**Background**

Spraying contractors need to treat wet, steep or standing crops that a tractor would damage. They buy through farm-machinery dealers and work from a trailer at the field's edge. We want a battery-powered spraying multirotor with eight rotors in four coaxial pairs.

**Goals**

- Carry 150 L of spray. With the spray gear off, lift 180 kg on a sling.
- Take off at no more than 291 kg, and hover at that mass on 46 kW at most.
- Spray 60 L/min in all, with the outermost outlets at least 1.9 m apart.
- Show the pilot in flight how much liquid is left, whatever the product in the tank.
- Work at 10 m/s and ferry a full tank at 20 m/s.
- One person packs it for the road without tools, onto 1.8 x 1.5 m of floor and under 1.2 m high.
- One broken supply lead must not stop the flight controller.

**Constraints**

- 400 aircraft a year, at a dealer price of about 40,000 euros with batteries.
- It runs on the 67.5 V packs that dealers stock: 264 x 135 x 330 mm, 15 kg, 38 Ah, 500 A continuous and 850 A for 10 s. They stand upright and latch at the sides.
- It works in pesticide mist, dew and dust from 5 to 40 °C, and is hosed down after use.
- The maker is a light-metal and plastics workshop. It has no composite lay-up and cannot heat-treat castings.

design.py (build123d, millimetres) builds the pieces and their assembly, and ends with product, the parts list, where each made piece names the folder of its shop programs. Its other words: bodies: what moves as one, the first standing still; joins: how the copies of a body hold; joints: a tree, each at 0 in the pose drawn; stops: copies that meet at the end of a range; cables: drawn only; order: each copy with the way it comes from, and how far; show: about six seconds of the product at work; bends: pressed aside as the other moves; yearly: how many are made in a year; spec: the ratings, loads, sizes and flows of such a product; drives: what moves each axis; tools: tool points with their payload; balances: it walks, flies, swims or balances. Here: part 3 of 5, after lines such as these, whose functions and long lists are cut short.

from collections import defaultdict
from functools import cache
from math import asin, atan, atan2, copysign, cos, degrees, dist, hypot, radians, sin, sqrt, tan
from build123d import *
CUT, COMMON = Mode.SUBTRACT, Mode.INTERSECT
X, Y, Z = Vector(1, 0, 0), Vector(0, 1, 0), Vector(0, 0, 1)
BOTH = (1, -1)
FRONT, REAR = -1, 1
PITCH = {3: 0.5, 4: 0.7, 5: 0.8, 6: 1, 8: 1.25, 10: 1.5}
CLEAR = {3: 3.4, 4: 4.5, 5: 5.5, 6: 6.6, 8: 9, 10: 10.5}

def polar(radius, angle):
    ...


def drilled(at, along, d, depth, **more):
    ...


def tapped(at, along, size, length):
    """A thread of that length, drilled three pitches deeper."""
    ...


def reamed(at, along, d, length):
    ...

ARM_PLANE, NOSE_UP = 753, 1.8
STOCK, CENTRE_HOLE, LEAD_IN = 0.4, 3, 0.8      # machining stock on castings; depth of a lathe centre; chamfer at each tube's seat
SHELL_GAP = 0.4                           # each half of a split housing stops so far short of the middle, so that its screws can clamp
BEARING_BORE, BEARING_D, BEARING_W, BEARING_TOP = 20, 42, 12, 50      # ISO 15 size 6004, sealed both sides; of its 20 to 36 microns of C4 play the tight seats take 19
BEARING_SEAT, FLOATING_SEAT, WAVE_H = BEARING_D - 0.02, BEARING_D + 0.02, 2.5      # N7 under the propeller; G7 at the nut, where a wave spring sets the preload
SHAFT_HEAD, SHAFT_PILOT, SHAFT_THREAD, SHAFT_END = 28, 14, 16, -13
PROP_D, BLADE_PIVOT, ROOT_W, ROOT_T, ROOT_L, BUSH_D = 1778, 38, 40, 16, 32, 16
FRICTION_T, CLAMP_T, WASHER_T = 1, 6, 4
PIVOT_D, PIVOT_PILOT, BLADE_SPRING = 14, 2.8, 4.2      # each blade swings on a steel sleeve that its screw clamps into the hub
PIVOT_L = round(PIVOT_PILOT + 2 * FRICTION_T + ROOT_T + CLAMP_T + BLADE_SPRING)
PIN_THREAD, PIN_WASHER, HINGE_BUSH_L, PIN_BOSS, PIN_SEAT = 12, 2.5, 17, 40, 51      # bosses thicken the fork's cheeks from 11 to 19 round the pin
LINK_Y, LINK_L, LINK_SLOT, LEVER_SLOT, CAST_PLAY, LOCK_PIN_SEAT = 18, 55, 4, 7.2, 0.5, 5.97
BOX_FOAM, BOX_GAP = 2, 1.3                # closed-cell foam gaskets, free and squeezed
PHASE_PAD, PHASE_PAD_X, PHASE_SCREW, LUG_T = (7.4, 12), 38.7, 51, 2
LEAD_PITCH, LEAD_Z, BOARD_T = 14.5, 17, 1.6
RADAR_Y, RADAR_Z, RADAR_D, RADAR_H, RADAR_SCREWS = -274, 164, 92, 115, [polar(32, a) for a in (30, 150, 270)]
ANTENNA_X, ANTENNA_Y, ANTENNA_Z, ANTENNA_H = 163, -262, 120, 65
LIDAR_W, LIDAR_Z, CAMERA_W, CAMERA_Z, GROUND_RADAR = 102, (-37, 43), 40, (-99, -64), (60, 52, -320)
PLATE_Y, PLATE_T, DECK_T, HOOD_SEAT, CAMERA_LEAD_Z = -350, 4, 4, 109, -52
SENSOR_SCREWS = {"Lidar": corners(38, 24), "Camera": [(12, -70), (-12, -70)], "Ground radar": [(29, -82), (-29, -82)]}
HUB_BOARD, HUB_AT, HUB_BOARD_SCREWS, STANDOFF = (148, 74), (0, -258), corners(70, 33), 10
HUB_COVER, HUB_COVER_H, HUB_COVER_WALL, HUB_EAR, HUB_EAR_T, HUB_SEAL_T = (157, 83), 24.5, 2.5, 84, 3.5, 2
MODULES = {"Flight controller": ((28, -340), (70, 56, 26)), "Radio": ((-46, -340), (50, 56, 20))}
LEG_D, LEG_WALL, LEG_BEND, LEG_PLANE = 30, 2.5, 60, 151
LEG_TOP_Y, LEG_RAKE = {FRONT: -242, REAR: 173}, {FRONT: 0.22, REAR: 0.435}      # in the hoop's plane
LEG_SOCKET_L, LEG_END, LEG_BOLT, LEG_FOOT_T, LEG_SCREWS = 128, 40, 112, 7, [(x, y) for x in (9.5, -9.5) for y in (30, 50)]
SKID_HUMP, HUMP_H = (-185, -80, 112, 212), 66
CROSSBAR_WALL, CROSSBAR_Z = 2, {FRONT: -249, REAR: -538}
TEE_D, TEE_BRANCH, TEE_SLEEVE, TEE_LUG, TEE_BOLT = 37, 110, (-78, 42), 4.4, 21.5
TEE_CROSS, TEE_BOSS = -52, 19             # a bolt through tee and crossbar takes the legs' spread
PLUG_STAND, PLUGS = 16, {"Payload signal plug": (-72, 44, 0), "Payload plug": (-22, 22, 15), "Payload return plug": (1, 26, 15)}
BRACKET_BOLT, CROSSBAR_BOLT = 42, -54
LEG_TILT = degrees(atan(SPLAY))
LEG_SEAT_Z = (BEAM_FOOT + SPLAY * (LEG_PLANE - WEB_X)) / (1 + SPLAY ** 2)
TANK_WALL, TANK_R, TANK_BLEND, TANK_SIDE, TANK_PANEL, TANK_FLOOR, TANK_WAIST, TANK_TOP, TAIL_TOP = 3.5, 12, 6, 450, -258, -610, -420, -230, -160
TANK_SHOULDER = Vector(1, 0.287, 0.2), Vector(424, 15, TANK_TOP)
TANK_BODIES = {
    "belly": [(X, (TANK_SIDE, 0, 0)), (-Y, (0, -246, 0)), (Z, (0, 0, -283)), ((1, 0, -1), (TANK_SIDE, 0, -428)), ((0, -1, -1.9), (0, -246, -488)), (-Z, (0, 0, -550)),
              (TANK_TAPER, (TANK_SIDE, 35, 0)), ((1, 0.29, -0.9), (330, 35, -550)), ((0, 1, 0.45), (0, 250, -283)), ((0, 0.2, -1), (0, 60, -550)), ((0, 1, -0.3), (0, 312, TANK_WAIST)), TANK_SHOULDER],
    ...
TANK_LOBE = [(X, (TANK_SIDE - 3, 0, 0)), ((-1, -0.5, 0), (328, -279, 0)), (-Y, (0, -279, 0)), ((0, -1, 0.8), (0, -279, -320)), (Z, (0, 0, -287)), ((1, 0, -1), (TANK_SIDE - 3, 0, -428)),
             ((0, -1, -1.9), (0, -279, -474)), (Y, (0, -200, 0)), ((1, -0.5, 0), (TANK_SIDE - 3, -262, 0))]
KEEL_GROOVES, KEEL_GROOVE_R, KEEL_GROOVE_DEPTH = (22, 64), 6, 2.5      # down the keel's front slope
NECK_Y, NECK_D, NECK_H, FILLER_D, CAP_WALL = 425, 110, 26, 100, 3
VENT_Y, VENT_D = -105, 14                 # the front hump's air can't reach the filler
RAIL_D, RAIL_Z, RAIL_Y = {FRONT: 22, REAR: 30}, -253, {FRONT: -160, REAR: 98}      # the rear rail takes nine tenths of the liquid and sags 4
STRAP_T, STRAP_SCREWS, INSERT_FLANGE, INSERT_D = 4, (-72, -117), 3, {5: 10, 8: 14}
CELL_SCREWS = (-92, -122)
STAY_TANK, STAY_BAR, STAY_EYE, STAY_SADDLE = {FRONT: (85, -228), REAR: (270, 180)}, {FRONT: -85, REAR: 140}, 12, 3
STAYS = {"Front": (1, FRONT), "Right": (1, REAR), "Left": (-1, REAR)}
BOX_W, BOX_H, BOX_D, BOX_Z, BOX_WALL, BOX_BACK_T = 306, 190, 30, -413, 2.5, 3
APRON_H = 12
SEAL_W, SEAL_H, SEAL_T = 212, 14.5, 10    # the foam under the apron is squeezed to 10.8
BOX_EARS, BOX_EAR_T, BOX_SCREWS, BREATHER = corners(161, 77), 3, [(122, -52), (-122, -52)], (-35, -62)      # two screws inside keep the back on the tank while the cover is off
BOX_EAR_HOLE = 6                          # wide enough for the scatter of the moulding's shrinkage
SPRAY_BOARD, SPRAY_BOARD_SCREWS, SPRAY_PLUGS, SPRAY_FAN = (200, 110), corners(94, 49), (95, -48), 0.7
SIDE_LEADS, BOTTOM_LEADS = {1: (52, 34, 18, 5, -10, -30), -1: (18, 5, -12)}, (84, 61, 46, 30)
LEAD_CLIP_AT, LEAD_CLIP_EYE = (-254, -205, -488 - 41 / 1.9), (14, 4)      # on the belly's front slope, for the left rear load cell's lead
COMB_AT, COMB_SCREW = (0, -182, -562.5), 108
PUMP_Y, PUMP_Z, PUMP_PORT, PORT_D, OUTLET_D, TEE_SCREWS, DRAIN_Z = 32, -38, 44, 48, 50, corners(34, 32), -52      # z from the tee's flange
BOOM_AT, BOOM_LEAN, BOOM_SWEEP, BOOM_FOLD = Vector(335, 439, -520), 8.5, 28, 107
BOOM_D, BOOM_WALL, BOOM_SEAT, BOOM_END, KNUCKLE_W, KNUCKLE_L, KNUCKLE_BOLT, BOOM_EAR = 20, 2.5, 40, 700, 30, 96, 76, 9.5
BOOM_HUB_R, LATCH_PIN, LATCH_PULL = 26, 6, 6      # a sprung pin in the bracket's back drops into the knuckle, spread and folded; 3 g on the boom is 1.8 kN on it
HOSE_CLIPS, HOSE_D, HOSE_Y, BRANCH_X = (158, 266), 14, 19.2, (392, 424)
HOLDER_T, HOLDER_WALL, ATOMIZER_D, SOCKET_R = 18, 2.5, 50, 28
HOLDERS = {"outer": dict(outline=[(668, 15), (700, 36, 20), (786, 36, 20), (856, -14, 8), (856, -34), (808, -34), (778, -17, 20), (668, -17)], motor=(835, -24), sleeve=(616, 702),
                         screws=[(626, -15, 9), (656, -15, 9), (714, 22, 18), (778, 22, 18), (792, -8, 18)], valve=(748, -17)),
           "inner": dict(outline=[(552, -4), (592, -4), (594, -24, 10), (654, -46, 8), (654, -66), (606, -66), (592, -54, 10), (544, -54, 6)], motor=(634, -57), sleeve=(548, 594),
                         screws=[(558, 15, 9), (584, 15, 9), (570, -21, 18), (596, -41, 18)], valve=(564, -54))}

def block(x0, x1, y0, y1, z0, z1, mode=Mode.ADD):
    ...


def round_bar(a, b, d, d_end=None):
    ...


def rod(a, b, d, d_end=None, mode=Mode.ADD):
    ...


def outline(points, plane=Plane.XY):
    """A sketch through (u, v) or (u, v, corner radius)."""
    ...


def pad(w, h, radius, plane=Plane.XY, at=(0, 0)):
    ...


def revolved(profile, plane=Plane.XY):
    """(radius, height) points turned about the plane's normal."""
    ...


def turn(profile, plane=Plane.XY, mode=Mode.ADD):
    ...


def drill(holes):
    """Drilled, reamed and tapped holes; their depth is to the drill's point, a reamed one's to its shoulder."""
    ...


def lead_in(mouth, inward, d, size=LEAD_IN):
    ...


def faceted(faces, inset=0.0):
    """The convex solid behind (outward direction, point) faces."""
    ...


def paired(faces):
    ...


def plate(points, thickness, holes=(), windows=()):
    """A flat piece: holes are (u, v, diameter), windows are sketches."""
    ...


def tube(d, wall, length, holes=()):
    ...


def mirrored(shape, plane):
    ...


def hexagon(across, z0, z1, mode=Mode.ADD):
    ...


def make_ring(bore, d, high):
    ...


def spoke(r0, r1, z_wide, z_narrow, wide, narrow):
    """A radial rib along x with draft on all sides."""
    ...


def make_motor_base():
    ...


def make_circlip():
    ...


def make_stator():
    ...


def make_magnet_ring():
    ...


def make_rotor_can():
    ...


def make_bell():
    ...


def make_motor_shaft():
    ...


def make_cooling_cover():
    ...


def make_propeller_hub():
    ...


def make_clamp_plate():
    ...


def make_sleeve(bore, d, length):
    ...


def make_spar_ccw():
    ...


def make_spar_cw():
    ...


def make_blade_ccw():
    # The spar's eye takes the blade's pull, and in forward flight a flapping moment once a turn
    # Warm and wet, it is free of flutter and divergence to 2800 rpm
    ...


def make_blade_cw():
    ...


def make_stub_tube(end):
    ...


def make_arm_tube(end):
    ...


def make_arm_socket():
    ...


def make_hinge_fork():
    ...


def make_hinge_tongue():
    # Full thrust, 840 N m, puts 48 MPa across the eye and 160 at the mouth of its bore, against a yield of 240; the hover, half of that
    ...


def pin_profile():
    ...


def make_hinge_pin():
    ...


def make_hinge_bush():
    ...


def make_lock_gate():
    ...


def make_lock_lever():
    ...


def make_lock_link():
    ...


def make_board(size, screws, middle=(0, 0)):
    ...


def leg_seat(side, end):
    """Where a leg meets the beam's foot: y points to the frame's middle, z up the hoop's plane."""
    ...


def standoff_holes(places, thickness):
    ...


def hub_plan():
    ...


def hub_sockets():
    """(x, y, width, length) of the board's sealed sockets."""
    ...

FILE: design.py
def make_hub_gasket():
    return plate(hub_plan(), BOX_FOAM, [(s * HUB_EAR, 0, CLEAR[3]) for s in BOTH], [pad(HUB_COVER[0] - 10, HUB_COVER[1] - 10, 2)])


def make_hub_seal():
    return plate(pad(*(size - 2 * HUB_COVER_WALL for size in HUB_COVER), 2.5), HUB_SEAL_T, windows=[pad(w, length, 1, at=(x, y)) for x, y, w, length in hub_sockets()])


def make_standoff():
    with BuildPart() as standoff:      # self-clinching, from the sheet's far face
        rod((0, 0, 0), (0, 0, STANDOFF), 4.2)
        Hole(1.5)
    return standoff.part


def make_module(name):
    w, length, high = MODULES[name][1]
    with BuildPart() as module:
        extrude(pad(14, length + 20, 5), 3)
        extrude(pad(w, length, 4), high)
        with GridLocations(6, 0, w // 6 - 1, 1):
            block(-1.5, 1.5, -length, length, high - 4, high, CUT)
        with GridLocations(0, length + 10, 1, 2):
            Hole(CLEAR[3] / 2)
    return module.part


def sensor_threads(name, y, way):
    return [(Vector(x, y, z), Vector(x, y + 7 * way, z), 4) for x, z in SENSOR_SCREWS[name]]


def tap_bought(name):
    for start, end, d in THREADS[name]:
        rod(start, end, d, mode=CUT)


def make_lidar():
    with BuildPart() as lidar:
        extrude(pad(LIDAR_W - 1.5, LIDAR_Z[1] - LIDAR_Z[0] - 1.5, 3.2, Plane.XZ.offset(PLATE_T - PLATE_Y), (0, sum(LIDAR_Z) / 2)), 120)
        add(round_bar((0, -316, 73), (0, -289, -82), 300), mode=COMMON)
        tap_bought("Lidar")
    return lidar.part


CAMERA_FACE = Plane((0, -413, -83), x_dir=X, z_dir=(0, -0.82, -0.57))


def make_camera():
    with BuildPart() as camera:
        extrude(pad(CAMERA_W - 0.5, CAMERA_Z[1] - CAMERA_Z[0] - 0.5, 5, Plane.XZ.offset(PLATE_T - PLATE_Y), (0, sum(CAMERA_Z) / 2)), 90)
        split(bisect_by=CAMERA_FACE, keep=Keep.BOTTOM)
        turn([(0, -1), (13, -1), (12, 3), (9.5, 3), (9, 1), (5, 2.2), (0, 2.6)], CAMERA_FACE)
        tap_bought("Camera")
    return camera.part


def make_ground_radar():
    with BuildPart() as radar:
        extrude(outline([(PLATE_Y, -76), (-292, -76), (-292, -122.4), (PLATE_Y, -110.6)], Plane.YZ), 35, both=True)
        tap_bought("Ground radar")
    return radar.part


def make_radar_housing():
    with BuildPart() as radar:
        r = RADAR_D / 2
        turn([(0, 0), (r + 4, 0), (r + 4, 2), (r, 6), (r, RADAR_H, 4), (0, RADAR_H), (0, RADAR_H - 2), (r - 2, RADAR_H - 2), (r - 2, 24), (5.05, 24), (5.05, 10), (0, 10)])
        rod((0, 0, 0), (0, 0, 10), 7, mode=CUT)
        tap_bought("Radar housing")
    return radar.part


def make_radar_scanner():
    with BuildPart() as scanner:
        turn([(0, 10), (5, 10), (5, 24.2), (30, 24.2), (30, 30), (0, 30)])
        block(-36, 36, -7, 7, 30, RADAR_H - 8)
    return scanner.part


def make_rtk_antenna():
    with BuildPart() as antenna:
        turn([(0, -10), (4, -10), (4, 0), (18, 0), (16, ANTENNA_H, 3), (0, ANTENNA_H)])
    return antenna.part


# ================================================================ landing gear

def leg_way(end):
    return Vector(0, -LEG_RAKE[end], -1).normalized()


def hoop_corners():
    """In the hoop's plane: x along the aircraft, y up from the beam's foot."""
    skid = lambda y: ((LEG_D / 2 - ARM_PLANE) / cos(radians(NOSE_UP)) + y * tan(radians(NOSE_UP)) - LEG_SEAT_Z) / cos(radians(LEG_TILT))
    ends = {}
    for end in BOTH:
        top, way = Vector(LEG_TOP_Y[end], 0), Vector(end * LEG_RAKE[end], -1).normalized()
        drop = skid(top.X) / (way.Y - way.X * (skid(1) - skid(0)))
        ends[end] = [top + way * LEG_END, top + way * drop]
    return [*ends[FRONT], *(Vector(y, skid(y) + lift * HUMP_H) for y, lift in zip(SKID_HUMP, (0, 1, 1, 0))), *ends[REAR][::-1]]


def leg_length(end, z):
    """How far down the leg that height lies."""
    return (z - LEG_SEAT_Z) / cos(radians(LEG_TILT)) / leg_way(end).Z


def hoop_holes():
    points = hoop_corners()
    along = lambda a, b, s: points[a] + (points[b] - points[a]).normalized() * (s - LEG_END)
    spots = [along(0, 1, LEG_BOLT), along(-1, -2, LEG_BOLT), along(-1, -2, leg_length(REAR, CROSSBAR_Z[REAR]) - BRACKET_BOLT)]
    return [drilled(p + Z * LEG_D / 2, -Z, CLEAR[6], LEG_D + 4) for p in spots]


def make_landing_hoop():
    with BuildPart() as hoop:
        with BuildLine() as path:
            FilletPolyline(*hoop_corners(), radius=LEG_BEND)
        with BuildSketch(Plane(path.line @ 0, z_dir=path.line % 0)):
            Circle(LEG_D / 2)
            Circle(LEG_D / 2 - LEG_WALL, mode=CUT)
        sweep(path=path.line)
        drill(hoop_holes())
    return hoop.part


def leg_socket_holes(end):
    return [*(drilled((x, y, 0), -Z, CLEAR[5], LEG_FOOT_T + 3) for x, y in LEG_SCREWS), drilled(leg_way(end) * LEG_BOLT + X * 21, -X, CLEAR[6], 46)]


def leg_socket_bore(end, stock):
    way = leg_way(end)
    return revolved([(0, 14), (11, 14), (12, LEG_END), (LEG_D / 2 + 0.1 - stock, LEG_END), (LEG_D / 2 + 0.1 - stock, LEG_SOCKET_L), (0, LEG_SOCKET_L)], Plane((0, 0, 0), x_dir=X, z_dir=way))


@cache
def leg_socket_casting(end):
    way = leg_way(end)
    with BuildPart() as socket:
        turn([(0, -20), (15, -20), (15, 4), (21, 34), (19, LEG_SOCKET_L), (0, LEG_SOCKET_L)], Plane((0, 0, 0), x_dir=X, z_dir=way))
        block(-15, 15, -18, 60, -LEG_FOOT_T, 0)
        extrude(outline([(0, -2), (60, -2), (60, -LEG_FOOT_T - 3), ((way * 112).Y + 14, (way * 112).Z), ((way * 112).Y, (way * 112).Z)], Plane.YZ), 2.5, both=True)
        rod(way * LEG_BOLT - X * 21, way * LEG_BOLT + X * 21, 15)
        split(bisect_by=Plane.XY, keep=Keep.BOTTOM)
        add(leg_socket_bore(end, STOCK), mode=CUT)
    return socket.part


def make_leg_socket(end):
    with BuildPart() as socket:
        add(leg_socket_casting(end))
        add(leg_socket_bore(end, 0), mode=CUT)
        lead_in(leg_way(end) * LEG_SOCKET_L, -leg_way(end), LEG_D + 0.2)
        drill(leg_socket_holes(end))
    return socket.part


def leg_point(end, z):
    return (leg_seat(1, end) * Pos(leg_way(end) * leg_length(end, z))).position


_lean = sin(radians(LEG_TILT)) * leg_way(FRONT).Z
TEE_UP = Vector(_lean, sqrt(1 - _lean ** 2), 0)      # the leg, seen in the plane of the tee
TEE_OUT = TEE_UP.cross(Z)
TEE_BOLTS = [*((TEE_UP * along + TEE_OUT * s * TEE_BOLT, s * TEE_OUT) for along, s in ((-68, 1), (-68, -1), (32, 1))), *((Vector(15 - TEE_BRANCH, s * TEE_BOLT), s * Y) for s in BOTH)]
CROSSBAR_L = {end: 2 * round(leg_point(end, CROSSBAR_Z[end]).X - 22) for end in BOTH}


def tee_bores():
    return [round_bar(TEE_UP * -200, TEE_UP * 200, LEG_D), round_bar((-200, 0, 0), (0, 0, 0), LEG_D)]


@cache
def tee_shell(half):
    """The front half takes the screws' heads, the back half their threads."""
    sleeve = lambda r, a, b: [(0, a - 0.4), (r, a), (r, b), (0, b + 0.4)]
    with BuildPart() as shell:
        turn(sleeve(TEE_D / 2, *TEE_SLEEVE), Plane((0, 0, 0), x_dir=-Z, z_dir=TEE_UP))
        turn(sleeve(TEE_D / 2 - 0.4, -TEE_BRANCH, 0), Plane((0, 0, 0), x_dir=-Z, z_dir=X))
        for at, out in TEE_BOLTS:
            if half == "front":
                loft([pad(12 - lean, 10 - lean, 4, Plane(at - out, x_dir=out, z_dir=Z).offset(z)) for z, lean in ((0, 0), (TEE_LUG, 0.3))])
            else:
                rod(at, at + 13 * Z, 8.6, 8.2)
        loft([outline([(lean - 48, 16), (-12, 8), ((TEE_UP * 40).X - 14, (TEE_UP * 40).Y - 3 - lean)], Plane.XY.offset(z)) for z, lean in ((0, 0), (3, 0.2))])
        rod((TEE_CROSS, 0, 10), (TEE_CROSS, 0, TEE_BOSS), 12, 11.6)
        rod((TEE_CROSS, 0, 10), (TEE_CROSS, 0, TEE_BOSS), CLEAR[5], CLEAR[5] + 0.2, CUT)
        add([*tee_bores(), *(round_bar(at, at + 14 * Z, *((4, 3.7) if half == "front" else (3, 2.7))) for at, _ in TEE_BOLTS)], mode=CUT)
        split(bisect_by=Plane.XY.offset(SHELL_GAP), keep=Keep.TOP)
    return shell.part


def make_tee_half(side, half):
    """Each lies on its parting face."""
    return tee_shell(half) if (side > 0) == (half == "front") else mirrored(tee_shell(half), Plane.YZ)


REAR_UP = Plane(leg_seat(1, REAR) * Location(Plane((0, 0, 0), z_dir=-leg_way(REAR)))).z_dir
STAY_WAY = REAR_UP.cross(X).normalized()      # square to the rear legs and their crossbar
TEE_WAY = X.cross(Vector(0, LEG_RAKE[FRONT], cos(radians(LEG_TILT)))).normalized()      # the same for the front legs


def crossbar_holes(end):
    way, inboard = (STAY_WAY, CROSSBAR_BOLT) if end == REAR else (TEE_WAY, TEE_CROSS)
    reach = leg_point(end, CROSSBAR_Z[end]).X + inboard
    return [*(drilled((CROSSBAR_L[end] / 2 + s * reach) * X + way * LEG_D / 2, -way, CLEAR[5], LEG_D + 4) for s in BOTH),
            *(drilled((CROSSBAR_L[end] / 2 + side * STAY_BAR[end], 0, LEG_D / 2), -Z, 8.2, LEG_D + 4) for side, at in STAYS.values() if at == end)]


def make_crossbar(end):
    return tube(LEG_D, CROSSBAR_WALL, CROSSBAR_L[end], crossbar_holes(end))


def make_plug_plate():
    holes = [*((at.X, at.Y, 4) for at, _ in TEE_BOLTS[2:]), *((x, y, CLEAR[3]) for x, y, _ in PLUGS.values())]
    return plate([(-128, 8, 4), (-104, -30, 4), (-84, -30, 4), (-70, -4), (-60, 9, 4), (-44, 9, 4), (-30, -4), (-22, -34, 4), (40, -18, 4), (22, 48, 4), (-60, 54, 4), (-128, 30, 4)], 2, holes)


def make_payload_plug(keys):
    """Plus has one key and its socket on the aircraft, minus has two keys and its pin there: neither mates with the other."""
    axis = Plane((0, 0, 11), x_dir=Z, z_dir=Y)
    with BuildPart() as plug:
        turn([(0, -62), (4, -62), (6, -48), (8, -46), (8, -26), (9.5, -26), (9.5, -12), (8, -12), (8, 8), (9.5, 8), (9.5, 20), (6, 24), (4, 34), (0, 34)], axis)
        with Locations(axis), Locations(*(Rot(0, 0, angle) for angle in keys)):
            block(7, 9.2, -1.2, 1.2, -12, 8)
        block(-7, 7, -8, 8, 0, 8)
        tap_bought("Payload plug")
    return plug.part


def make_signal_plug():
    with BuildPart() as plug:
        extrude(outline([(-9, 34), (-9, -8), (-11, -8), (-11, -30, 3), (-4, -44), (4, -44), (11, -30, 3), (11, -8), (9, -8), (9, 34)], Plane.XY.offset(5)), 12)
        rod((0, -44, 11), (0, -62, 11), 8, 6)
        block(-3, 3, -24, 4, 17, 19)      # latch
        block(-7, 7, -8, 8, 0, 8)
        tap_bought("Payload plug")
    return plug.part


def make_lamp_housing():
    way = leg_way(FRONT)
    with BuildPart() as lamp:
        extrude(pad(60, 106, 4, Plane.XZ.offset(27)), 20)
        extrude(pad(53, 99, 2, Plane.XZ.offset(44)), 3, mode=CUT)
        extrude(outline([(-46, 53), (-56, 53), (-56, 51.5), (-46, 50.5)], Plane.YZ), 26, both=True)      # visor
        block(-10, 10, -28, 0, -12, 12)
        for z in (-36, 0, 36):      # screws of its rim
            rod((-31.5, -34, z), (31.5, -34, z), 5.5)
        rod(way * -14, way * 14, LEG_D + 9)
        rod(way * -70, way * 70, LEG_D, mode=CUT)
    return lamp.part


def make_lamp_lens():
    with BuildPart() as lens:
        extrude(pad(52.8, 98.8, 2, Plane.XZ.offset(44)), 3.5)
        with Locations(Plane.XZ.offset(47.5)), GridLocations(26, 17, 2, 5):      # a dome over each LED
            turn([(0, 0), (7, 0), (5.5, 2, 3), (0, 2.4)])
    return lens.part


def make_flowmeter():
    with BuildPart() as meter:
        rod((-14, 0, 0), (14, 0, 0), LEG_D + 9)
        block(-16, 16, -12, 12, 12, 36)
        extrude(pad(66, 40, 5, Plane.XY.offset(34)), 30)
        rod((-46, 0, 49), (46, 0, 49), 15)
        for s in BOTH:      # hose nuts
            rod((s * 36, 0, 49), (s * 46, 0, 49), HOSE_D + 7)
        rod((-50, 0, 49), (50, 0, 49), 10, mode=CUT)
        rod((-20, 0, 0), (20, 0, 0), LEG_D, mode=CUT)
    return meter.part


# ================================================================ tank

def creases(solid):
    """The edges at which two faces meet at an angle."""
    ways = defaultdict(list)
    for face in solid.faces():
        for edge in face.edges():
            ways[edge].append(face.normal_at(edge @ 0.5))
    return [edge for edge, pair in ways.items() if pair[0].get_angle(pair[-1]) > 3]


@cache
def tank_body(wall):
    lobe = [(Vector(way), Vector(point)) for way, point in TANK_LOBE]
    shapes = [*(paired(faces) for faces in TANK_BODIES.values()), lobe, paired(lobe)[len(lobe):] + [f for f in lobe if abs(f[0].X) < 1e-6]]
    with BuildPart() as body:
        for faces in shapes:
            add(faceted(faces, TANK_R).offset_3d(None, TANK_R - wall, kind=Kind.ARC))
            if edges := creases(body.part):
                fillet(edges, TANK_BLEND + wall)
        way, edge = TANK_BODIES["keel"][3]
        slope = Plane(edge, x_dir=X, z_dir=way).offset(KEEL_GROOVE_R - KEEL_GROOVE_DEPTH)
        for down in KEEL_GROOVES:
            rod(*(slope.from_local_coords((s * 190, -down, 0)) for s in BOTH), 2 * (KEEL_GROOVE_R + wall), mode=CUT)
    return body.part


def strap_plane(side, end):
    """On the tank's side at a rail's end: z outward, y up."""
    y = RAIL_Y[end]
    out, on = (X, Vector(TANK_SIDE, 0, 0)) if end == FRONT else TANK_SHOULDER
    x = on.X + (on.Y - y) * out.Y + (on.Z - RAIL_Z) * out.Z
    way = Vector(side * out.X, out.Y, out.Z).normalized()
    return Plane(Vector(side * (x + INSERT_FLANGE * out.length), y, RAIL_Z) - way * INSERT_FLANGE, x_dir=Z.cross(way), z_dir=way)


def stay_plane(side, end):
    """On the keel's top in front, under the belly at the rear: z outward."""
    (x, y), (out, on) = STAY_TANK[end], map(Vector, TANK_BODIES["keel"][2] if end == FRONT else TANK_BODIES["belly"][9])
    return Plane((side * x, y, on.Z + (on.Y - y) * out.Y / out.Z), x_dir=X, z_dir=out)


BOX_PLANE = Plane((0, TANK_PANEL, BOX_Z), x_dir=X, z_dir=-Y)
COMB_PLANE = Plane(COMB_AT, x_dir=X, z_dir=(0, -1, -1.6))
LEAD_CLIP_PLANE = Plane(LEAD_CLIP_AT, x_dir=X, z_dir=TANK_BODIES["belly"][4][0])
SUMP_PLANE = Plane((0, PUMP_Y, TANK_FLOOR), x_dir=X, z_dir=-Z)
TANK_INSERTS = [*((strap_plane(side, end), (0, z), 8) for side in BOTH for end in BOTH for z in STRAP_SCREWS), *((BOX_PLANE, p, 5) for p in BOX_EARS + BOX_SCREWS),
                *((COMB_PLANE, (s * COMB_SCREW, 0), 5) for s in BOTH), *((SUMP_PLANE, p, 5) for p in TEE_SCREWS), *((stay_plane(*stay), (0, 0), 8) for stay in STAYS.values()), (LEAD_CLIP_PLANE, (0, 0), 5)]
TANK_HOLES = [drilled(plane.from_local_coords((*p, 0)), -plane.z_dir, INSERT_D[size], 12) for plane, p, size in TANK_INSERTS] + [drilled((0, VENT_Y, TANK_TOP), -Z, VENT_D, 12)]


def make_tank():
    with BuildPart() as tank:
        add(tank_body(0))
        add(tank_body(TANK_WALL), mode=CUT)
        rod((0, NECK_Y, TAIL_TOP - 6), (0, NECK_Y, TAIL_TOP + 1), FILLER_D, mode=CUT)
        rod((0, PUMP_Y, TANK_FLOOR - 1), (0, PUMP_Y, TANK_FLOOR + 6), OUTLET_D, mode=CUT)
        add([round_bar(h["at"] - h["along"], h["at"] + h["along"] * 6, h["d"]) for h in TANK_HOLES], mode=CUT)
    return tank.part


def make_tank_insert(size):
    # Closed, so that no screw opens the tank
    r = INSERT_D[size] / 2
    with BuildPart() as insert:
        turn([(0, -14), (r, -14), (r, 0), (r + 8, 0), (r + 8, INSERT_FLANGE), (size / 2, INSERT_FLANGE), (size / 2, -11), (0, -11)])
    return insert.part


def make_tank_vent():
    r = VENT_D / 2
    with BuildPart() as vent:
        turn([(0, -12), (r - 2, -12), (r + 1, -TANK_WALL - 0.5), (r + 0.4, -TANK_WALL - 0.5), (r + 0.4, 0), (12, 0), (12, 14, 3), (0, 14)])
    return vent.part


def make_filler_neck():
    r, hole = NECK_D / 2, FILLER_D / 2
    with BuildPart() as neck:
        turn([(hole - 4, -8), (hole, -8), (hole, 0), (r + 9, 0), (r + 9, 4), (r, 4), (r, NECK_H), (hole - 4, NECK_H)])
    return neck.part


def make_filler_cap():
    r = NECK_D / 2
    with BuildPart() as cap:
        turn([(r, -20), (r + CAP_WALL + 1, -20), (r + CAP_WALL, CAP_WALL, 3), (14, CAP_WALL), (13, 9), (0, 9), (0, 0), (r, 0)])
        with PolarLocations(r + CAP_WALL, 12):
            block(-1, 4, -3, 3, -20, 0)
    return cap.part


def rail_half(end):
    return strap_plane(1, end).offset(INSERT_FLANGE).origin.X


def rail_holes(end):
    return [tapped((s * rail_half(end), 0, 0), -strap_plane(s, end).z_dir, 8, 14) for s in BOTH]


def make_tank_rail(end):
    with BuildPart() as rail:
        rod((-470, 0, 0), (470, 0, 0), RAIL_D[end])
        for s in BOTH:
            split(bisect_by=Plane((s * rail_half(end), 0, 0), z_dir=strap_plane(s, end).z_dir), keep=Keep.BOTTOM)
        drill(rail_holes(end))
    return rail.part


def make_tank_strap():
    return plate([(14, 15, 10), (-14, 15, 10), (-22, -60, 10), (-22, STRAP_SCREWS[1] - 14, 8), (22, STRAP_SCREWS[1] - 14, 8), (22, -60, 10)], STRAP_T, [(0, z, CLEAR[8]) for z in (0, *STRAP_SCREWS)],
                 [*(pad(14 + 3 * k, 11, 3, at=(0, -21 - 15 * k)) for k in range(3)), pad(22, 16, 3, at=(0, sum(STRAP_SCREWS) / 2))])


def stay_eyes(side, end):
    """The middle and the bolt's way of the eye on the tank, and of that on the crossbar: under it in front, on top at the rear."""
    seat, bar = stay_plane(side, end).offset(INSERT_FLANGE + STAY_EYE / 2), leg_point(end, CROSSBAR_Z[end])
    return (seat.origin, seat.z_dir), (Vector(side * STAY_BAR[end], bar.Y, bar.Z + end * (LEG_D / 2 + STAY_SADDLE + STAY_EYE / 2)), Z)


def stay_frame(side, end):
    (start, _), (stop, _) = stay_eyes(side, end)
    return Plane(start, x_dir=stop - start, z_dir=(stop - start).cross(Z.cross(stop - start)))


def stay_length(side, end):
    (start, _), (stop, _) = stay_eyes(side, end)
    return (stop - start).length


def make_tank_stay(side, end):
    """Its balls stand as their bolts turn them."""
    frame, length = stay_frame(side, end), stay_length(side, end)
    with BuildPart() as stay:
        rod((8, 0, 0), (length - 8, 0, 0), 8)
        rod((30, 0, 0), (length - 30, 0, 0), 12)
        for x in (25, length - 30):      # lock nuts
            extrude(outline([polar(13 / sqrt(3), 60 * k) for k in range(6)], Plane.YZ.offset(x)), 5)
        for at, way in stay_eyes(side, end):
            eye, bolt = frame.to_local_coords(at), frame.to_local_coords(frame.origin + way)
            rod(eye - 3.5 * Z, eye + 3.5 * Z, 22)
            rod(eye - bolt * STAY_EYE / 2, eye + bolt * STAY_EYE / 2, 13)
            rod(eye - bolt * STAY_EYE, eye + bolt * STAY_EYE, 8.05, mode=CUT)
    return stay.part


def make_saddle_washer():
    """z runs out from the tube's axis."""
    with BuildPart() as washer:
        rod((0, 0, 11), (0, 0, LEG_D / 2 + STAY_SADDLE), 18)
        rod((-10, 0, 0), (10, 0, 0), LEG_D, mode=CUT)
        Hole(4.2)
    return washer.part


def make_load_cell(rail):
    with BuildPart() as cell:      # x out from the cradle
        block(0, 20, -14, 14, -80, -170)
        rod((-1, 0, -150), (21, 0, -150), 18, mode=CUT)
        rod((10, 0, -170), (10, 0, RAIL_Z + rail / 2 + 3), 14)
        rod((10, 0, -182), (10, 0, -196), 20)
        rod((0, 0, RAIL_Z), (20, 0, RAIL_Z), rail + 12)
        rod((0, 0, RAIL_Z), (20, 0, RAIL_Z), rail, mode=CUT)
        tap_bought("Load cell")
    return cell.part


def box_body(wall):
    with BuildPart() as body:
        level = lambda w, h, r, z: pad(w - 2 * wall, h - 2 * wall, r - wall, Plane.XY.offset(z)).outer_wire()
        add(Solid.make_loft([level(BOX_W, BOX_H, 14, 0), level(BOX_W - 2, BOX_H - 2, 14, BOX_D - 8 - wall / 2), level(BOX_W - 8, BOX_H - 16, 14, BOX_D - wall)], ruled=True))
        add(Solid.make_loft([level(232, BOX_H - 17, 5, BOX_D - 2 - wall), level(200, BOX_H - 26, 5, BOX_D + 9 - wall)], ruled=True))
        extrude(pad(216 - 2 * wall, 60 + 8 * wall, 0, at=(0, -BOX_H / 2 - 7)), APRON_H - wall, taper=4)      # apron over the lower leads
        for s in BOTH:      # a waist over the side leads
            extrude(pad(30 + 2 * wall, 92 + 2 * wall, 6 + wall, Plane.XY.offset(16 - wall), (s * (BOX_W / 2 + 7), 11)), BOX_D, taper=-3, mode=CUT)
    return body.part


def box_notches():
    return [Solid.extrude_taper(pad(14, 8, 0, at=(s * BOX_W / 2, y)), 10 * Z, 3) for s, leads in SIDE_LEADS.items() for y in leads]


def box_plan():
    with BuildSketch() as sketch:
        RectangleRounded(BOX_W, BOX_H, 14)
        for s in BOTH:
            with Locations((0, s * BOX_EARS[0][1])):
                SlotCenterToCenter(2 * BOX_EARS[0][0], 22)
    return sketch.sketch.face()


def make_control_box():
    with BuildPart() as box:
        add(box_body(0))
        for s in BOTH:      # the ears
            extrude(pad(2 * BOX_EARS[0][0] + 22, 22, 10.9, at=(0, s * BOX_EARS[0][1])), BOX_EAR_T, taper=2)
            add(Pos(s * 105.5, 0) * Rot(0, 0, -90) * spoke(BOX_H / 2 - 2, BOX_H / 2 + 32, APRON_H - 1, APRON_H + 4, 2, 1.4))      # the apron's raised edges
        add([box_body(BOX_WALL), *box_notches()], mode=CUT)
        with Locations(*BOX_EARS):
            Hole(BOX_EAR_HOLE / 2)
        rod((*BREATHER, BOX_D), (*BREATHER, BOX_D + 10), 12.2, mode=CUT)
    return box.part


def make_notch_grommet():
    """x runs out through the box's wall."""
    with BuildPart() as grommet:
        extrude(pad(8, 8, 0, at=(-1.5, 0)), 10, taper=3)
        block(-5.6, -3.2, -5.5, 5.5, 0, 11)
        extrude(pad(11, 9, 2, Plane.YZ, (0, 4.5)), 6, taper=4)
        rod((-6, 0, 4), (7, 0, 4), 5.6, mode=CUT)
    return grommet.part


def make_breather():
    with BuildPart() as vent:
        turn([(0, -9), (6, -9), (6, 0), (11, 0), (10, 3), (0, 3.5)])
    return vent.part


BOX_BACK_HOLES = standoff_holes(SPRAY_BOARD_SCREWS, BOX_BACK_T)


def box_back_blank():
    rails = pad(2 * BOX_EARS[0][0] + 22, 2 * BOX_EARS[0][1], 0)
    return plate((box_plan() + rails).face(), BOX_BACK_T, [(x, y, CLEAR[5]) for x, y in BOX_EARS + BOX_SCREWS])


def make_box_back():
    with BuildPart() as back:
        add(box_back_blank())
        drill(BOX_BACK_HOLES)
    return back.part


def make_box_gasket():
    window = outline([(a * x, b * y) for a, b in ((1, 1), (-1, 1), (-1, -1), (1, -1)) for x, y in ((145, 63), (121, 87))[::a * b]])
    return plate(box_plan(), BOX_FOAM, [(x, y, CLEAR[5]) for x, y in BOX_EARS], [window, pad(SEAL_W, 30, 0, at=(0, -BOX_H / 2))])


def make_lead_seal():
    """Closes the way under the apron round the lower leads, which are laid in through its slits."""
    leads, z = [s * x for s in BOTH for x in BOTTOM_LEADS], BOX_GAP + 4
    return plate(pad(SEAL_W, SEAL_H, 0, at=(0, SEAL_H / 2)), SEAL_T, [(x, z, 5.5) for x in leads], [pad(0.5, SEAL_H, 0, at=(x, z + SEAL_H / 2)) for x in leads])


def make_spray_board():
    return make_board(SPRAY_BOARD, SPRAY_BOARD_SCREWS)


def make_cable_comb():
    with BuildPart() as comb:
        extrude(pad(2 * COMB_SCREW + 16, 14, 6), 7)
        for x in (s * x for s in BOTH for x in BOTTOM_LEADS):
            block(x - 3.2, x + 3.2, -8, 8, 0, 4.5, CUT)
        with GridLocations(2 * COMB_SCREW, 0, 2, 1):
            Hole(CLEAR[5] / 2)
    return comb.part


def make_lead_clip():
    x, z = LEAD_CLIP_EYE
    with BuildPart() as clip:
        extrude(pad(x + 6, 10, 2, at=(x / 2 - 3, 0)), 2)
        rod((x, -5, z), (x, 5, z), 2 * z - 0.4)
        rod((x, -5, z), (x, 5, z), 4.6, mode=CUT)
        Hole(CLEAR[5] / 2)
    return clip.part


DRAIN_END, DRAIN_D, TEE_FLANGE, TEE_PILOT, INLET_END = 53, 56, 4, 6, -36


def pump_tee_bores():
    """Strainer barrel, inlet and the two pump ports, which draw from the barrel alone."""
    walls = [round_bar((0, -40, DRAIN_Z), (0, 40, DRAIN_Z), DRAIN_D - 1.5), round_bar((0, 0, 0), (0, 0, DRAIN_Z), OUTLET_D - 1)]
    window = lambda s: Solid.extrude_taper(pad(22, 15, 7, Plane((s * 34, 0, DRAIN_Z + 3.3), x_dir=Y, z_dir=-s * X)), -s * 20 * X, 0.6)
    ports = [(round_bar((s * PUMP_PORT, 0, PUMP_Z), (s * 2, 0, PUMP_Z), PORT_D - 7, PORT_D - 8) - walls + window(s)).solid() for s in BOTH]
    return [round_bar((0, DRAIN_END, DRAIN_Z), (0, -30, DRAIN_Z), DRAIN_D - 6, DRAIN_D - 8), round_bar((0, 0, TEE_PILOT), (0, 0, INLET_END), OUTLET_D - 6, OUTLET_D - 7), *ports]


def make_pump_tee():
    with BuildPart() as tee:
        rod((0, 0, 0), (0, 0, -TEE_FLANGE - 1), 112)
        for s in BOTH:      # draft under the flange
            split(bisect_by=Plane((0, s * TEE_SCREWS[0][1], -TEE_FLANGE), z_dir=(0, -s * 0.01, 1)), keep=Keep.TOP)
        rod((0, 0, -2), (0, 0, -44), 51, 50)
        rod((0, 0, -1), (0, 0, TEE_PILOT), OUTLET_D - 0.1, OUTLET_D - 1)
        rod((-PUMP_PORT, 0, PUMP_Z), (PUMP_PORT, 0, PUMP_Z), PORT_D)
        turn([(0, -33), (DRAIN_D / 2 - 0.4, -33, 3), (DRAIN_D / 2 + 0.4, 0), (DRAIN_D / 2, DRAIN_END - 14), (DRAIN_D / 2 - 0.13, DRAIN_END), (0, DRAIN_END)], Plane((0, 0, DRAIN_Z), x_dir=-Z, z_dir=Y))
        for bore in pump_tee_bores():
            add(bore, mode=CUT)
        for x, y in TEE_SCREWS:
            rod((x, y, 0), (x, y, -TEE_FLANGE - 1), CLEAR[5] + 0.2, CLEAR[5], CUT)
    return tee.part


COLLAR_L, COLLAR_LUG = 14, 6


def collar_screw(bore):
    return Vector(0, bore / 2 + 9, 4.5 - COLLAR_L)

def slit_collar(bore):
    # Lugs and a slit at the collar's mouth, with the seal behind the slit
    screw = collar_screw(bore)
    block(-COLLAR_LUG, COLLAR_LUG, bore / 2 + 1, screw.Y + 4.5, -COLLAR_L, screw.Z + 4.5)
    block(-0.75, 0.75, bore / 2 - 1, screw.Y + 5, -COLLAR_L, screw.Z + 5, CUT)
    rod(screw - COLLAR_LUG * X, screw + COLLAR_LUG * X, CLEAR[4], mode=CUT)


def make_drain_cap():
    r = DRAIN_D / 2
    with BuildPart() as cap:
        turn([(0, 4), (r + 3, 4), (r + 3.5, -COLLAR_L), (r, -COLLAR_L), (r, 0), (0, 0)])
        slit_collar(DRAIN_D)
    return cap.part


def make_strainer():
    # A basket in the tee's barrel, filled from above, that draws out with its dirt behind the drain cap; its windows are drawn without their mesh
    along = lambda y: (0, y, DRAIN_Z)
    with BuildPart() as strainer:
        rod(along(-29), along(DRAIN_END), 40)
        block(-26, 26, -24, 24, DRAIN_Z + 11, DRAIN_Z + 26)      # seals round the inlet
        for y in (-29, DRAIN_END - 5):
            rod(along(y), along(y + 5), DRAIN_D)
        add(round_bar(along(DRAIN_END), along(-30), DRAIN_D - 5.9, DRAIN_D - 7.9), mode=COMMON)
        rod(along(-26), along(DRAIN_END - 12), 36, mode=CUT)
        rod(along(0), (0, 0, 0), 30, mode=CUT)
        for y in (-23, -1, 21):
            block(-21, 21, y, y + 18, DRAIN_Z - 9, DRAIN_Z + 8, CUT)
            block(-10, 10, y, y + 18, DRAIN_Z - 21, DRAIN_Z, CUT)
        for s in BOTH:      # finger grip
            block(s * 2, s * 13, DRAIN_END - 9, DRAIN_END, DRAIN_Z - 11, DRAIN_Z + 11, CUT)
    return strainer.part


def make_pump_case():
    """z runs out from the tee's port."""
    with BuildPart() as pump:
        turn([(PORT_D / 2, -COLLAR_L), (28, -COLLAR_L), (28, 16), (26, 16), (26, 44), (25.2, 44), (25.2, 47), (26, 47), (26, 86), (24.5, 86), (24.5, 100, 3), (0, 100), (0, 90), (4.05, 90), (4.05, 30), (21, 30), (21, 14), (14, 14), (14, 0), (PORT_D / 2, 0)])
        with PolarLocations(28, 20):      # the collar's grip
            block(-1, 1, -2, 2, -4, 14)
        slit_collar(PORT_D)
        with PolarLocations(17, 4):      # screws of the driver's cap
            rod((0, 0, 97.5), (0, 0, 100), 6, mode=CUT)
            rod((0, 0, 97), (0, 0, 99.5), 4.5)
        rod((0, 22, 23), (0, 52, 23), 15)
        rod((0, 42, 23), (0, 52, 23), HOSE_D + 7)      # hose nut
        rod((0, 0, 23), (0, 52, 23), 11, mode=CUT)
    return pump.part


def make_pump_impeller():
    with BuildPart() as impeller:
        turn([(0, 17), (4, 17), (4, 27), (20, 27), (20, 29.5), (4, 29.5), (4, 90), (0, 90)])
        with PolarLocations(0, 6):
            block(3, 19.5, -1, 1, 15.5, 27)
    return impeller.part


# ================================================================ booms

BOOM_HINGE = Pos(BOOM_AT) * Rot(0, -BOOM_LEAN, 0)


BRACKET_AT = leg_point(REAR, CROSSBAR_Z[REAR])
BRACKET_PLANE = Plane(BRACKET_AT, x_dir=Plane(BOOM_HINGE).z_dir.cross(REAR_UP), z_dir=REAR_UP)      # z up the leg, x square to the hinge too
BRACKET_EARS, BRACKET_SLEEVE, BRACKET_STUB = KNUCKLE_W / 2 + FRICTION_T + BOOM_EAR, (-44, 56), (21, 70)
BRACKET_HOLES = [drilled(centre + way * half, -way, d, 2 * half + 4) for centre, way, half, d in
                 ((BRACKET_AT + REAR_UP * BRACKET_BOLT, Plane(leg_seat(1, REAR)).x_dir, 21, CLEAR[6]), (BRACKET_AT + X * CROSSBAR_BOLT, STAY_WAY, 20, CLEAR[5]), (BOOM_AT, Plane(BOOM_HINGE).z_dir, BRACKET_EARS, 8.3))]
LATCH_WAY = -BRACKET_PLANE.x_dir
LATCH_AT, LATCH_ANGLE = BOOM_AT + LATCH_WAY * BOOM_HUB_R, LATCH_WAY.get_angle(Plane(BOOM_HINGE).x_dir)
BRACKET_HOLES += [drilled(BRACKET_HOLES[-1]["at"], BRACKET_HOLES[-1]["along"], 14.25, BOOM_EAR + 6), tapped(LATCH_AT, -LATCH_WAY, 10, 14)]
KNUCKLE_HOLES = [reamed((0, 0, KNUCKLE_W / 2), -Z, 8.05, KNUCKLE_W + 3), drilled((KNUCKLE_BOLT, 0, KNUCKLE_W / 2), -Z, CLEAR[4], KNUCKLE_W + 3),
                 *(drilled((*polar(KNUCKLE_W / 2, a), 0), (*polar(-1, a), 0), LATCH_PIN - 0.1, 7, ream=LATCH_PIN + 0.2) for a in (LATCH_ANGLE - BOOM_SWEEP + fold for fold in (0, BOOM_FOLD)))]


@cache
def bracket_casting():
    hinge, flank, up = Plane(BOOM_HINGE), KNUCKLE_W / 2, BRACKET_PLANE.z_dir
    ray = lambda angle, s, length: tuple(Vector(length, s * flank).rotate(Axis.Z, angle))[:2]
    with BuildPart() as bracket:
        with BuildSketch(Plane(BOOM_AT, x_dir=BRACKET_PLANE.x_dir, z_dir=hinge.z_dir)):
            Polygon((-BOOM_HUB_R, 8), (-BOOM_HUB_R, -75), (-14, -75), (8, -20), (-20, 8), align=None)
            Circle(BOOM_HUB_R)
        extrude(amount=BRACKET_EARS, both=True)
        split(bisect_by=Plane(BRACKET_AT, z_dir=BRACKET_PLANE.y_dir), keep=Keep.TOP)
        rod(*(BRACKET_AT + up * z for z in BRACKET_SLEEVE), LEG_D + 10)
        rod(BRACKET_AT, BRACKET_AT - X * BRACKET_STUB[1], LEG_D + 8)
        with BuildSketch(hinge.offset(-flank - FRICTION_T)):      # the knuckle swings between two stops
            Circle(flank + CAST_PLAY + 0.1)
            Polygon(ray(BOOM_SWEEP, 1, 0), (0, 0), ray(BOOM_SWEEP - BOOM_FOLD, -1, 0), ray(BOOM_SWEEP - BOOM_FOLD, -1, 60), (80, -40), ray(BOOM_SWEEP, 1, 60), align=None)
        extrude(amount=KNUCKLE_W + 2 * FRICTION_T + CAST_PLAY, mode=CUT)
        seats = lambda hole: ((hole["at"], hole["along"]), (hole["at"] + hole["along"] * (hole["depth"] - 4), -hole["along"]))
        for end, way in seats(BRACKET_HOLES[0]):      # flat seats for the cross bolts
            extrude(pad(12, 13, 0, Plane(end, x_dir=up, z_dir=way)), 4)
        for end, way in seats(BRACKET_HOLES[1]):
            rod(end, end + way * 4, 12, 18)
        rod(BRACKET_AT - up * 70, BRACKET_AT + up * 70, LEG_D + 0.4, mode=CUT)
    return bracket.part


def make_boom_bracket_right():
    with BuildPart() as bracket:
        add(bracket_casting())
        rod(*(BRACKET_AT - X * x for x in BRACKET_STUB), LEG_D + 0.4, mode=CUT)
        drill(BRACKET_HOLES)
    return bracket.part


def make_boom_bracket_left():
    return mirrored(make_boom_bracket_right(), Plane.YZ)


@cache
def knuckle_casting():
    half = KNUCKLE_W / 2
    with BuildPart() as knuckle:
        with BuildSketch():
            Circle(half)
            Rectangle(KNUCKLE_L, KNUCKLE_W, align=(Align.MIN, Align.CENTER))
        extrude(amount=half, both=True)
        for s in BOTH:
            extrude(outline([(34, s * half), (44, s * (half - 2)), (KNUCKLE_L, s * (half - 2)), (KNUCKLE_L, s * half)]), half, both=True, mode=CUT)
        rod((BOOM_SEAT, 0, 0), (KNUCKLE_L, 0, 0), BOOM_D + 0.4, mode=CUT)
        rod((BOOM_SEAT - 18, 0, 0), (BOOM_SEAT, 0, 0), 15, mode=CUT)
    return knuckle.part


def make_boom_knuckle():
    with BuildPart() as knuckle:
        add(knuckle_casting())
        drill(KNUCKLE_HOLES)
    return knuckle.part


def make_latch_body():
    """z runs out from the bracket's back; the plunger's spring lies behind its collar."""
    with BuildPart() as body:
        hexagon(13, 0, 5)
        rod((0, 0, -10), (0, 0, 14), 10)
        Hole(LATCH_PIN / 2 + 0.05)
        rod((0, 0, 1), (0, 0, 4 + LATCH_PULL), 8.1, mode=CUT)
    return body.part


def make_latch_plunger():
    r, tip = LATCH_PIN / 2, -10 - LATCH_PULL
    with BuildPart() as plunger:
        turn([(0, tip), (r - 0.6, tip), (r, tip + 0.6), (r, 1), (4, 1), (4, 4), (r, 4), (r, 14), (6, 14), (6, 19), (10.5, 21), (10.5, 26, 2), (0, 26)])
    return plunger.part


BOOM_HOLES = [drilled((KNUCKLE_BOLT - BOOM_SEAT, 0, BOOM_D / 2), -Z, CLEAR[4], BOOM_D + 3)]


def make_boom_tube():
    return tube(BOOM_D, BOOM_WALL, BOOM_END - BOOM_SEAT, BOOM_HOLES)


def make_hose_clip():
    with BuildPart() as clip:
        rod((-7, 0, 0), (7, 0, 0), BOOM_D + 6)
        block(-7, 7, -3, 3, -21, 19)
        rod((-9, HOSE_Y, 0), (9, HOSE_Y, 0), HOSE_D + 5)
        add([round_bar((-10, 0, 0), (10, 0, 0), BOOM_D), round_bar((-10, HOSE_Y, 0), (10, HOSE_Y, 0), HOSE_D + 0.6)], mode=CUT)
    return clip.part


def make_hose_branch():
    start, end = BRANCH_X
    with BuildPart() as branch:
        rod((start, 0, 0), (start + 12, 0, 0), BOOM_D + 5)
        rod((start, HOSE_Y, 0), (start + 14, HOSE_Y, 0), HOSE_D + 4)
        for s in BOTH:
            rod((start + 13, HOSE_Y, s * 5.5), (end, HOSE_Y, s * 5.5), 13)
        add([round_bar((start, 0, 0), (end, 0, 0), BOOM_D), round_bar((start, HOSE_Y, 0), (start + 13, HOSE_Y, 0), HOSE_D),
             *(round_bar((start + 13, HOSE_Y, s * 5.5), (end, HOSE_Y, s * 5.5), 10) for s in BOTH)], mode=CUT)
    return branch.part


HOLDER_PLANE = Plane.XZ      # half A lies on the -y side


def holder_body(kind, wall):
    """With wall, the room inside."""
    size = HOLDERS[kind]
    (x, top), (x0, x1), face = size["motor"], size["sleeve"], outline(size["outline"], HOLDER_PLANE)
    face = Face(face.outer_wire().offset_2d(-wall, Kind.INTERSECTION)) if wall else face
    upright, along = Plane((x, 0, top), x_dir=Y, z_dir=Z), Plane((0, 0, 0), x_dir=Y, z_dir=X)
    with BuildPart() as body:
        extrude(face, HOLDER_T - wall, dir=-Y, taper=1.5)
        chamfer(body.faces().sort_by(Axis.Y)[0].edges(), 4 - wall / 2)
        if wall:
            r = ATOMIZER_D / 2      # a bead in the motor's groove carries it
            turn([(0, -37), (r, -37), (r, -14), (r - 1.5, -14), (r - 1.5, -11), (r, -11), (r, -2), (13, 6), (0, 6.5)], upright)
            turn([(0, x0 - 3), (BOOM_D / 2, x0 - 2), (BOOM_D / 2, x1 + 2 * (kind == "inner")), (0, x1 + 1 + 2 * (kind == "inner"))], along)
            turn([(0, -3), (5.1, -2.5), (5.1, 5), (0, 5.5)], Plane((size["valve"][0], 0, size["valve"][1]), x_dir=Y, z_dir=Z))
        else:
            beads = [(SOCKET_R + out, z + dz) for z in (-25, -7) for out, dz in ((0, -1.5), (0.8, -0.7), (0.8, 0.7), (0, 1.5))]
            turn([(0, -35.5), (SOCKET_R, -34), *beads, (SOCKET_R, -1), (14, 8.6), (0, 9.2)], upright)
            turn([(0, x0 - 0.8), (BOOM_D / 2 + 3, x0), (BOOM_D / 2 + 3, x1), (0, x1 + 0.8)], along)
    return body.part


def holder_bores(kind, half):
    """Half A takes the screws' heads, half B their threads."""
    bore = lambda x, z, y0, y1, d0, d1: round_bar((x, -y0, z), (x, -y1, z), d0, d1)
    screws = HOLDERS[kind]["screws"]
    if half == "A":
        return [*(bore(x, z, 3, 30, 7, 7.8) for x, z, _ in screws), *(bore(x, z, 0, 3, 3.8, None) for x, z, _ in screws)]
    return [bore(x, z, 0, max(12, high - 3), 2.9, 2.6) for x, z, high in screws]


def holder_shell(kind, half):
    size = HOLDERS[kind]
    with BuildPart() as shell:
        add(holder_body(kind, 0))
        add(holder_body(kind, HOLDER_WALL), mode=CUT)
        for x, z, high in size["screws"]:
            top = high - 1.5 if high == HOLDER_T else high + 5 * (half == "B")
            wide = 10.6 if half == "A" else 8
            rod((x, 0, z), (x, -top, z), wide, wide + (0.6 if high == HOLDER_T else -0.4))
        if kind == "outer":      # a saddle rib under the tube's end
            add(Plane((BOOM_END - 8, 0, 0), x_dir=Z, z_dir=-Y) * spoke(-15.5, 29.5, HOLDER_T - 2, 0, 2.2, 1.6))
            rod((BOOM_END - 20, 0, 0), (BOOM_END, 0, 0), BOOM_D, mode=CUT)
        add([*holder_bores(kind, half), round_bar((size["sleeve"][0], 0, 0), (size["sleeve"][1], 0, 0), BOOM_D)], mode=CUT)
        split(bisect_by=HOLDER_PLANE.offset(SHELL_GAP), keep=Keep.TOP)
    return shell.part


def make_holder(kind, half):
    return holder_shell(kind, half) if half == "A" else mirrored(holder_shell(kind, half), HOLDER_PLANE)


ATOMIZER_L = 65
ATOMIZER_INLET, JETS, JET_D, JET_R, GALLERY, GALLERY_Z = 8, 6, 4, 14, 9, 4      # a square ring gallery shares the liquid among the jets


def make_atomizer_motor():
    """From its lower face; the liquid leaves by a ring of jets over the disc."""
    r = ATOMIZER_D / 2
    with BuildPart() as motor:
        turn([(4.05, 0), (r - 3, 0), (r - 3, 3), (r + 2, 5), (r + 2, 18), (r + 3, 18), (r + 3, 21), (r + 2, 21), (r + 2, 29.5), (r, 29.5), (r, 49.7), (r - 1.7, 49.7), (r - 1.7, 53.3), (r, 53.3),
              (r, ATOMIZER_L - 3), (0, ATOMIZER_L - 3), (0, 40), (4.05, 40)])
        rod((-22, 0, 11), (-34, 0, 16), 11)
        with PolarLocations(r, 4, 45):      # screws of the jet ring
            for z in (11, 25):
                rod((0, 0, z), (3.5, 0, z), 4.5)
        rod((-16, 0, 8.5), (-34, 0, 16), ATOMIZER_INLET, mode=CUT)
        turn([(JET_R + u, GALLERY_Z + v) for u, v in ((-GALLERY / 2, 0), (GALLERY / 2, 0), (GALLERY / 2, GALLERY), (-GALLERY / 2, GALLERY))], mode=CUT)
        with PolarLocations(JET_R, JETS):
            rod((0, 0, 0), (0, 0, GALLERY_Z), JET_D, mode=CUT)
    return motor.part


def make_atomizer_shaft():
    with BuildPart() as shaft:
        rod((0, 0, -11), (0, 0, 40), 8)
        block(3, 5, -5, 5, -11, -2, CUT)      # the flat that drives the disc
        tap_bought("Atomizer shaft")
    return shaft.part


def make_spray_disc():
    with BuildPart() as disc:
        turn([(2.25, -13), (2.25, -11), (4.05, -11), (4.1, -2.5), (6, -2.5), (6.05, -4), (27, -4), (36, -15.5), (35.9, -16.5), (34.2, -16.5), (26, -6), (15.2, -6), (15, -20), (13.5, -20), (13.2, -6), (6.4, -6), (6.2, -13)])
        extrude(pad(2, 5, 0, Plane.XY.offset(-11), (4.05, 0)), 8.5, taper=0.5)
        with PolarLocations(0, 24):      # ribs that throw the liquid outward
            add(spoke(17, 26.5, -4, -2.5, 1.4, 1.2))
    return disc.part


def make_valve():
    with BuildPart() as valve:
        turn([(0, 0), (5, 0), (5, HOLDER_WALL + 0.6), (8, HOLDER_WALL + 0.6), (8, HOLDER_WALL + 2.6), (0, HOLDER_WALL + 2.6)])
        extrude(pad(28, 22, 4, at=(2, 0)), -22)
        rod((-30, 0, -12), (-12, 0, -12), 22)
        rod((-38, 0, -12), (-30, 0, -12), 14)
        rod((16, 0, -13), (24, 0, -16), 11)
    return valve.part


def thread(start, way, d, length):
    return Vector(start), Vector(start) + way * length, d


# tapped holes of bought units
THREADS = {"Lidar": sensor_threads("Lidar", PLATE_Y - PLATE_T, -1), "Camera": sensor_threads("Camera", PLATE_Y - PLATE_T, -1), "Ground radar": sensor_threads("Ground radar", PLATE_Y, 1),
           "Radar housing": [thread((x, y, 0), Z, 4, 9) for x, y in RADAR_SCREWS], "Payload plug": [thread((0, 0, 0), Z, 3, 7)],
           "Load cell": [thread((0, 0, z), X, 6, 16) for z in CELL_SCREWS], "Atomizer shaft": [thread((0, 0, -11), Z, 4, 10)],
           "Phase block": [thread((PHASE_SCREW, k * LEAD_PITCH, LEAD_Z - LUG_T), -Z, 5, 8) for k in (-1, 0, 1)]}
THREADS |= {"Rear load cell": THREADS["Load cell"], **dict.fromkeys(PLUGS, THREADS["Payload plug"])}


# ================================================================ list of pieces

GREY, DARK, BLACK, YELLOW, PALE = "#77787b paint", "#46474a paint", "#1b1b1d paint", "#f2c12e paint", "#d2d2d4 plastic"
GREY_PLASTIC, DARK_PLASTIC, BLACK_PLASTIC, YELLOW_PLASTIC = "#717275 plastic", "#47484b plastic", "#222224 plastic", "#f2c12e plastic"
SATIN, SATIN_GREY = "#202022 anodised", "#77787b anodised"
A356, A380, BAR, SHEET, STRONG, NYLON = "aluminium A356", "aluminium A380", "aluminium 6061-T6", "aluminium 5052-H32", "aluminium 7075-T6", "PA6-GF30"
SHAPES, PIECES = {}, {}


def made(name, material, finish, make, *sizes, **more):
    SHAPES[name] = make, sizes
    PIECES[name] = {"folder": name.lower().replace(" ", "_"), "material": material, "finish": finish, **more}


def bought(name, sold_as, material, finish, grams, make, *sizes, **more):
    SHAPES[name] = make, sizes
    threads = [{"male": False, "d": d, "pitch": PITCH[d], "from": start, "to": end} for start, end, d in THREADS.get(name, [])]
    PIECES[name] = {"bought": sold_as, "material": material, "finish": finish, "grams": grams, **({"threads": threads} if threads else {}), **more}


def standard(name, code, make, *sizes, **more):
    SHAPES[name] = make, sizes
    PIECES[name] = {"bought": code, **more}
    return name


def threaded(male, d, pitch, start, end):
    return [{"male": male, "d": d, "pitch": pitch, "from": start, "to": end}]


made("Motor base", A380, GREY, make_motor_base)
made("Bell", A380, GREY, make_bell)
made("Rotor can", "mild steel S235", GREY, make_rotor_can)
made("Motor shaft", "alloy steel 42CrMo4", "nickel", make_motor_shaft, threads=threaded(True, SHAFT_THREAD, 1.5, (0, 0, SHAFT_END), (0, 0, -0.5)))
made("Cooling cover", SHEET, GREY, make_cooling_cover)
made("Propeller hub", STRONG, SATIN_GREY, make_propeller_hub)
made("Clamp plate", STRONG, SATIN_GREY, make_clamp_plate)
made("Blade CW", NYLON, "#2c2c2e plastic", make_blade_cw)
made("Blade CCW", NYLON, "#2c2c2e plastic", make_blade_ccw)
made("Spar CW", STRONG, SATIN, make_spar_cw)
made("Spar CCW", STRONG, SATIN, make_spar_ccw)
MOTOR = "frameless outrunner motor 124 x 32, 36 slots, 42 poles, flat wire, 13 kW, 0.25 N m/A, wound for 2100 rpm under load at 58 V, up to 76 V"
bought("Stator", MOTOR, "copper", "copper", 1650, make_stator)
bought("Magnet ring", MOTOR, "steel", "nickel", 250, make_magnet_ring)
BEARING = "ball bearing 6004-2RS C4, 20 x 42 x 12, sealed both sides"
bought("Bearing outer ring", BEARING, "bearing steel 100Cr6", "steel", 45, make_ring, 27.6, BEARING_D, BEARING_W)
bought("Bearing inner ring", BEARING, "bearing steel 100Cr6", "steel", 24, make_ring, BEARING_BORE, 27, BEARING_W)
bought("Bearing spring", "bearing preload wave spring 36.5 x 41.5, 4.5 free, 180 N at 2.5, stainless", "stainless spring steel 301", "stainless steel", 3, make_ring, 36.5, 41.5, WAVE_H)      # drawn flat
bought("Bearing circlip", "circlip DIN 472 42 x 1.75, stainless", "stainless spring steel 301", "stainless steel", 5, make_circlip, flexible=True)
bought("Bearing spacer", "spacer sleeve 20 x 25 x 26, ground", "steel", "steel", 36, make_ring, BEARING_BORE + 0.1, 25, BEARING_TOP - 2 * BEARING_W)
bought("Blade bush", "plain bush 14 x 16 x 16, PTFE-lined bronze", "phosphor bronze", "bronze", 6, make_ring, PIVOT_D + 0.06, BUSH_D, ROOT_T)
bought("Blade washer", "friction washer 14 x 36 x 1, PTFE on fabric", "PTFE", BLACK_PLASTIC, 3, make_ring, PIVOT_D + 0.2, 36, FRICTION_T)
bought("Blade sleeve", f"bearing inner ring 10 x {PIVOT_D} x {PIVOT_L}, hardened and ground, stainless", "stainless steel 420", "stainless steel", 16, make_sleeve, 10.1, PIVOT_D, PIVOT_L)
bought("Blade spring", "three disc springs DIN 2093 B 28 in series, stainless", "stainless spring steel 301", "stainless steel", 11, make_ring, PIVOT_D + 0.2, 28, BLADE_SPRING)      # 5.4 free and 3 solid: 0.65 to 1 kN over the stack's 0.4 of scatter each way; drawn flat
bought("Washer M10", "heavy washer DIN 7349 M10, A2", "stainless steel 304", "stainless steel", 12, make_ring, 10.5, 25, WASHER_T)

made("Arm socket", A356, BLACK, make_arm_socket)
for end, word in ((FRONT, "Front"), (REAR, "Rear")):
    made(f"{word} stub tube", STRONG, SATIN, make_stub_tube, end)
    made(f"{word} arm tube", STRONG, SATIN, make_arm_tube, end)
    made(f"{word} leg socket", A356, BLACK, make_leg_socket, end)
    made(f"{word} crossbar", BAR, SATIN, make_crossbar, end)
    made(f"{word} tank rail", STRONG, SATIN, make_tank_rail, end)
made("Hinge fork", A356, "#2b2b2d paint", make_hinge_fork)
made("Hinge tongue", BAR, "#2b2b2d paint", make_hinge_tongue)
made("Hinge pin", "alloy steel 42CrMo4", "nickel", make_hinge_pin, threads=threaded(True, PIN_THREAD, 1.75, (0, 0, pin_profile()[0][1]), (0, 0, -PIN_SEAT - PIN_WASHER)))
standard("Washer M12", "ISO7089 M12", make_ring, 13, 24, PIN_WASHER, finish="stainless steel")
made("Lock gate", A356, "#2b2b2d paint", make_lock_gate)
made("Lock lever", "alloy steel 42CrMo4", YELLOW, make_lock_lever)
bought("Hinge bush", "flanged bush ISO 3547 16 x 18 x 17, PTFE-lined bronze", "phosphor bronze", "bronze", 10, make_hinge_bush)
bought("Lock link", "eye bolt DIN 444 M6 x 55, A4-70", "stainless steel 316", "stainless steel", 17, make_lock_link, threads=threaded(True, 6, 1, (0, 18 - LINK_L, 0), (0, -LINK_L, 0)))
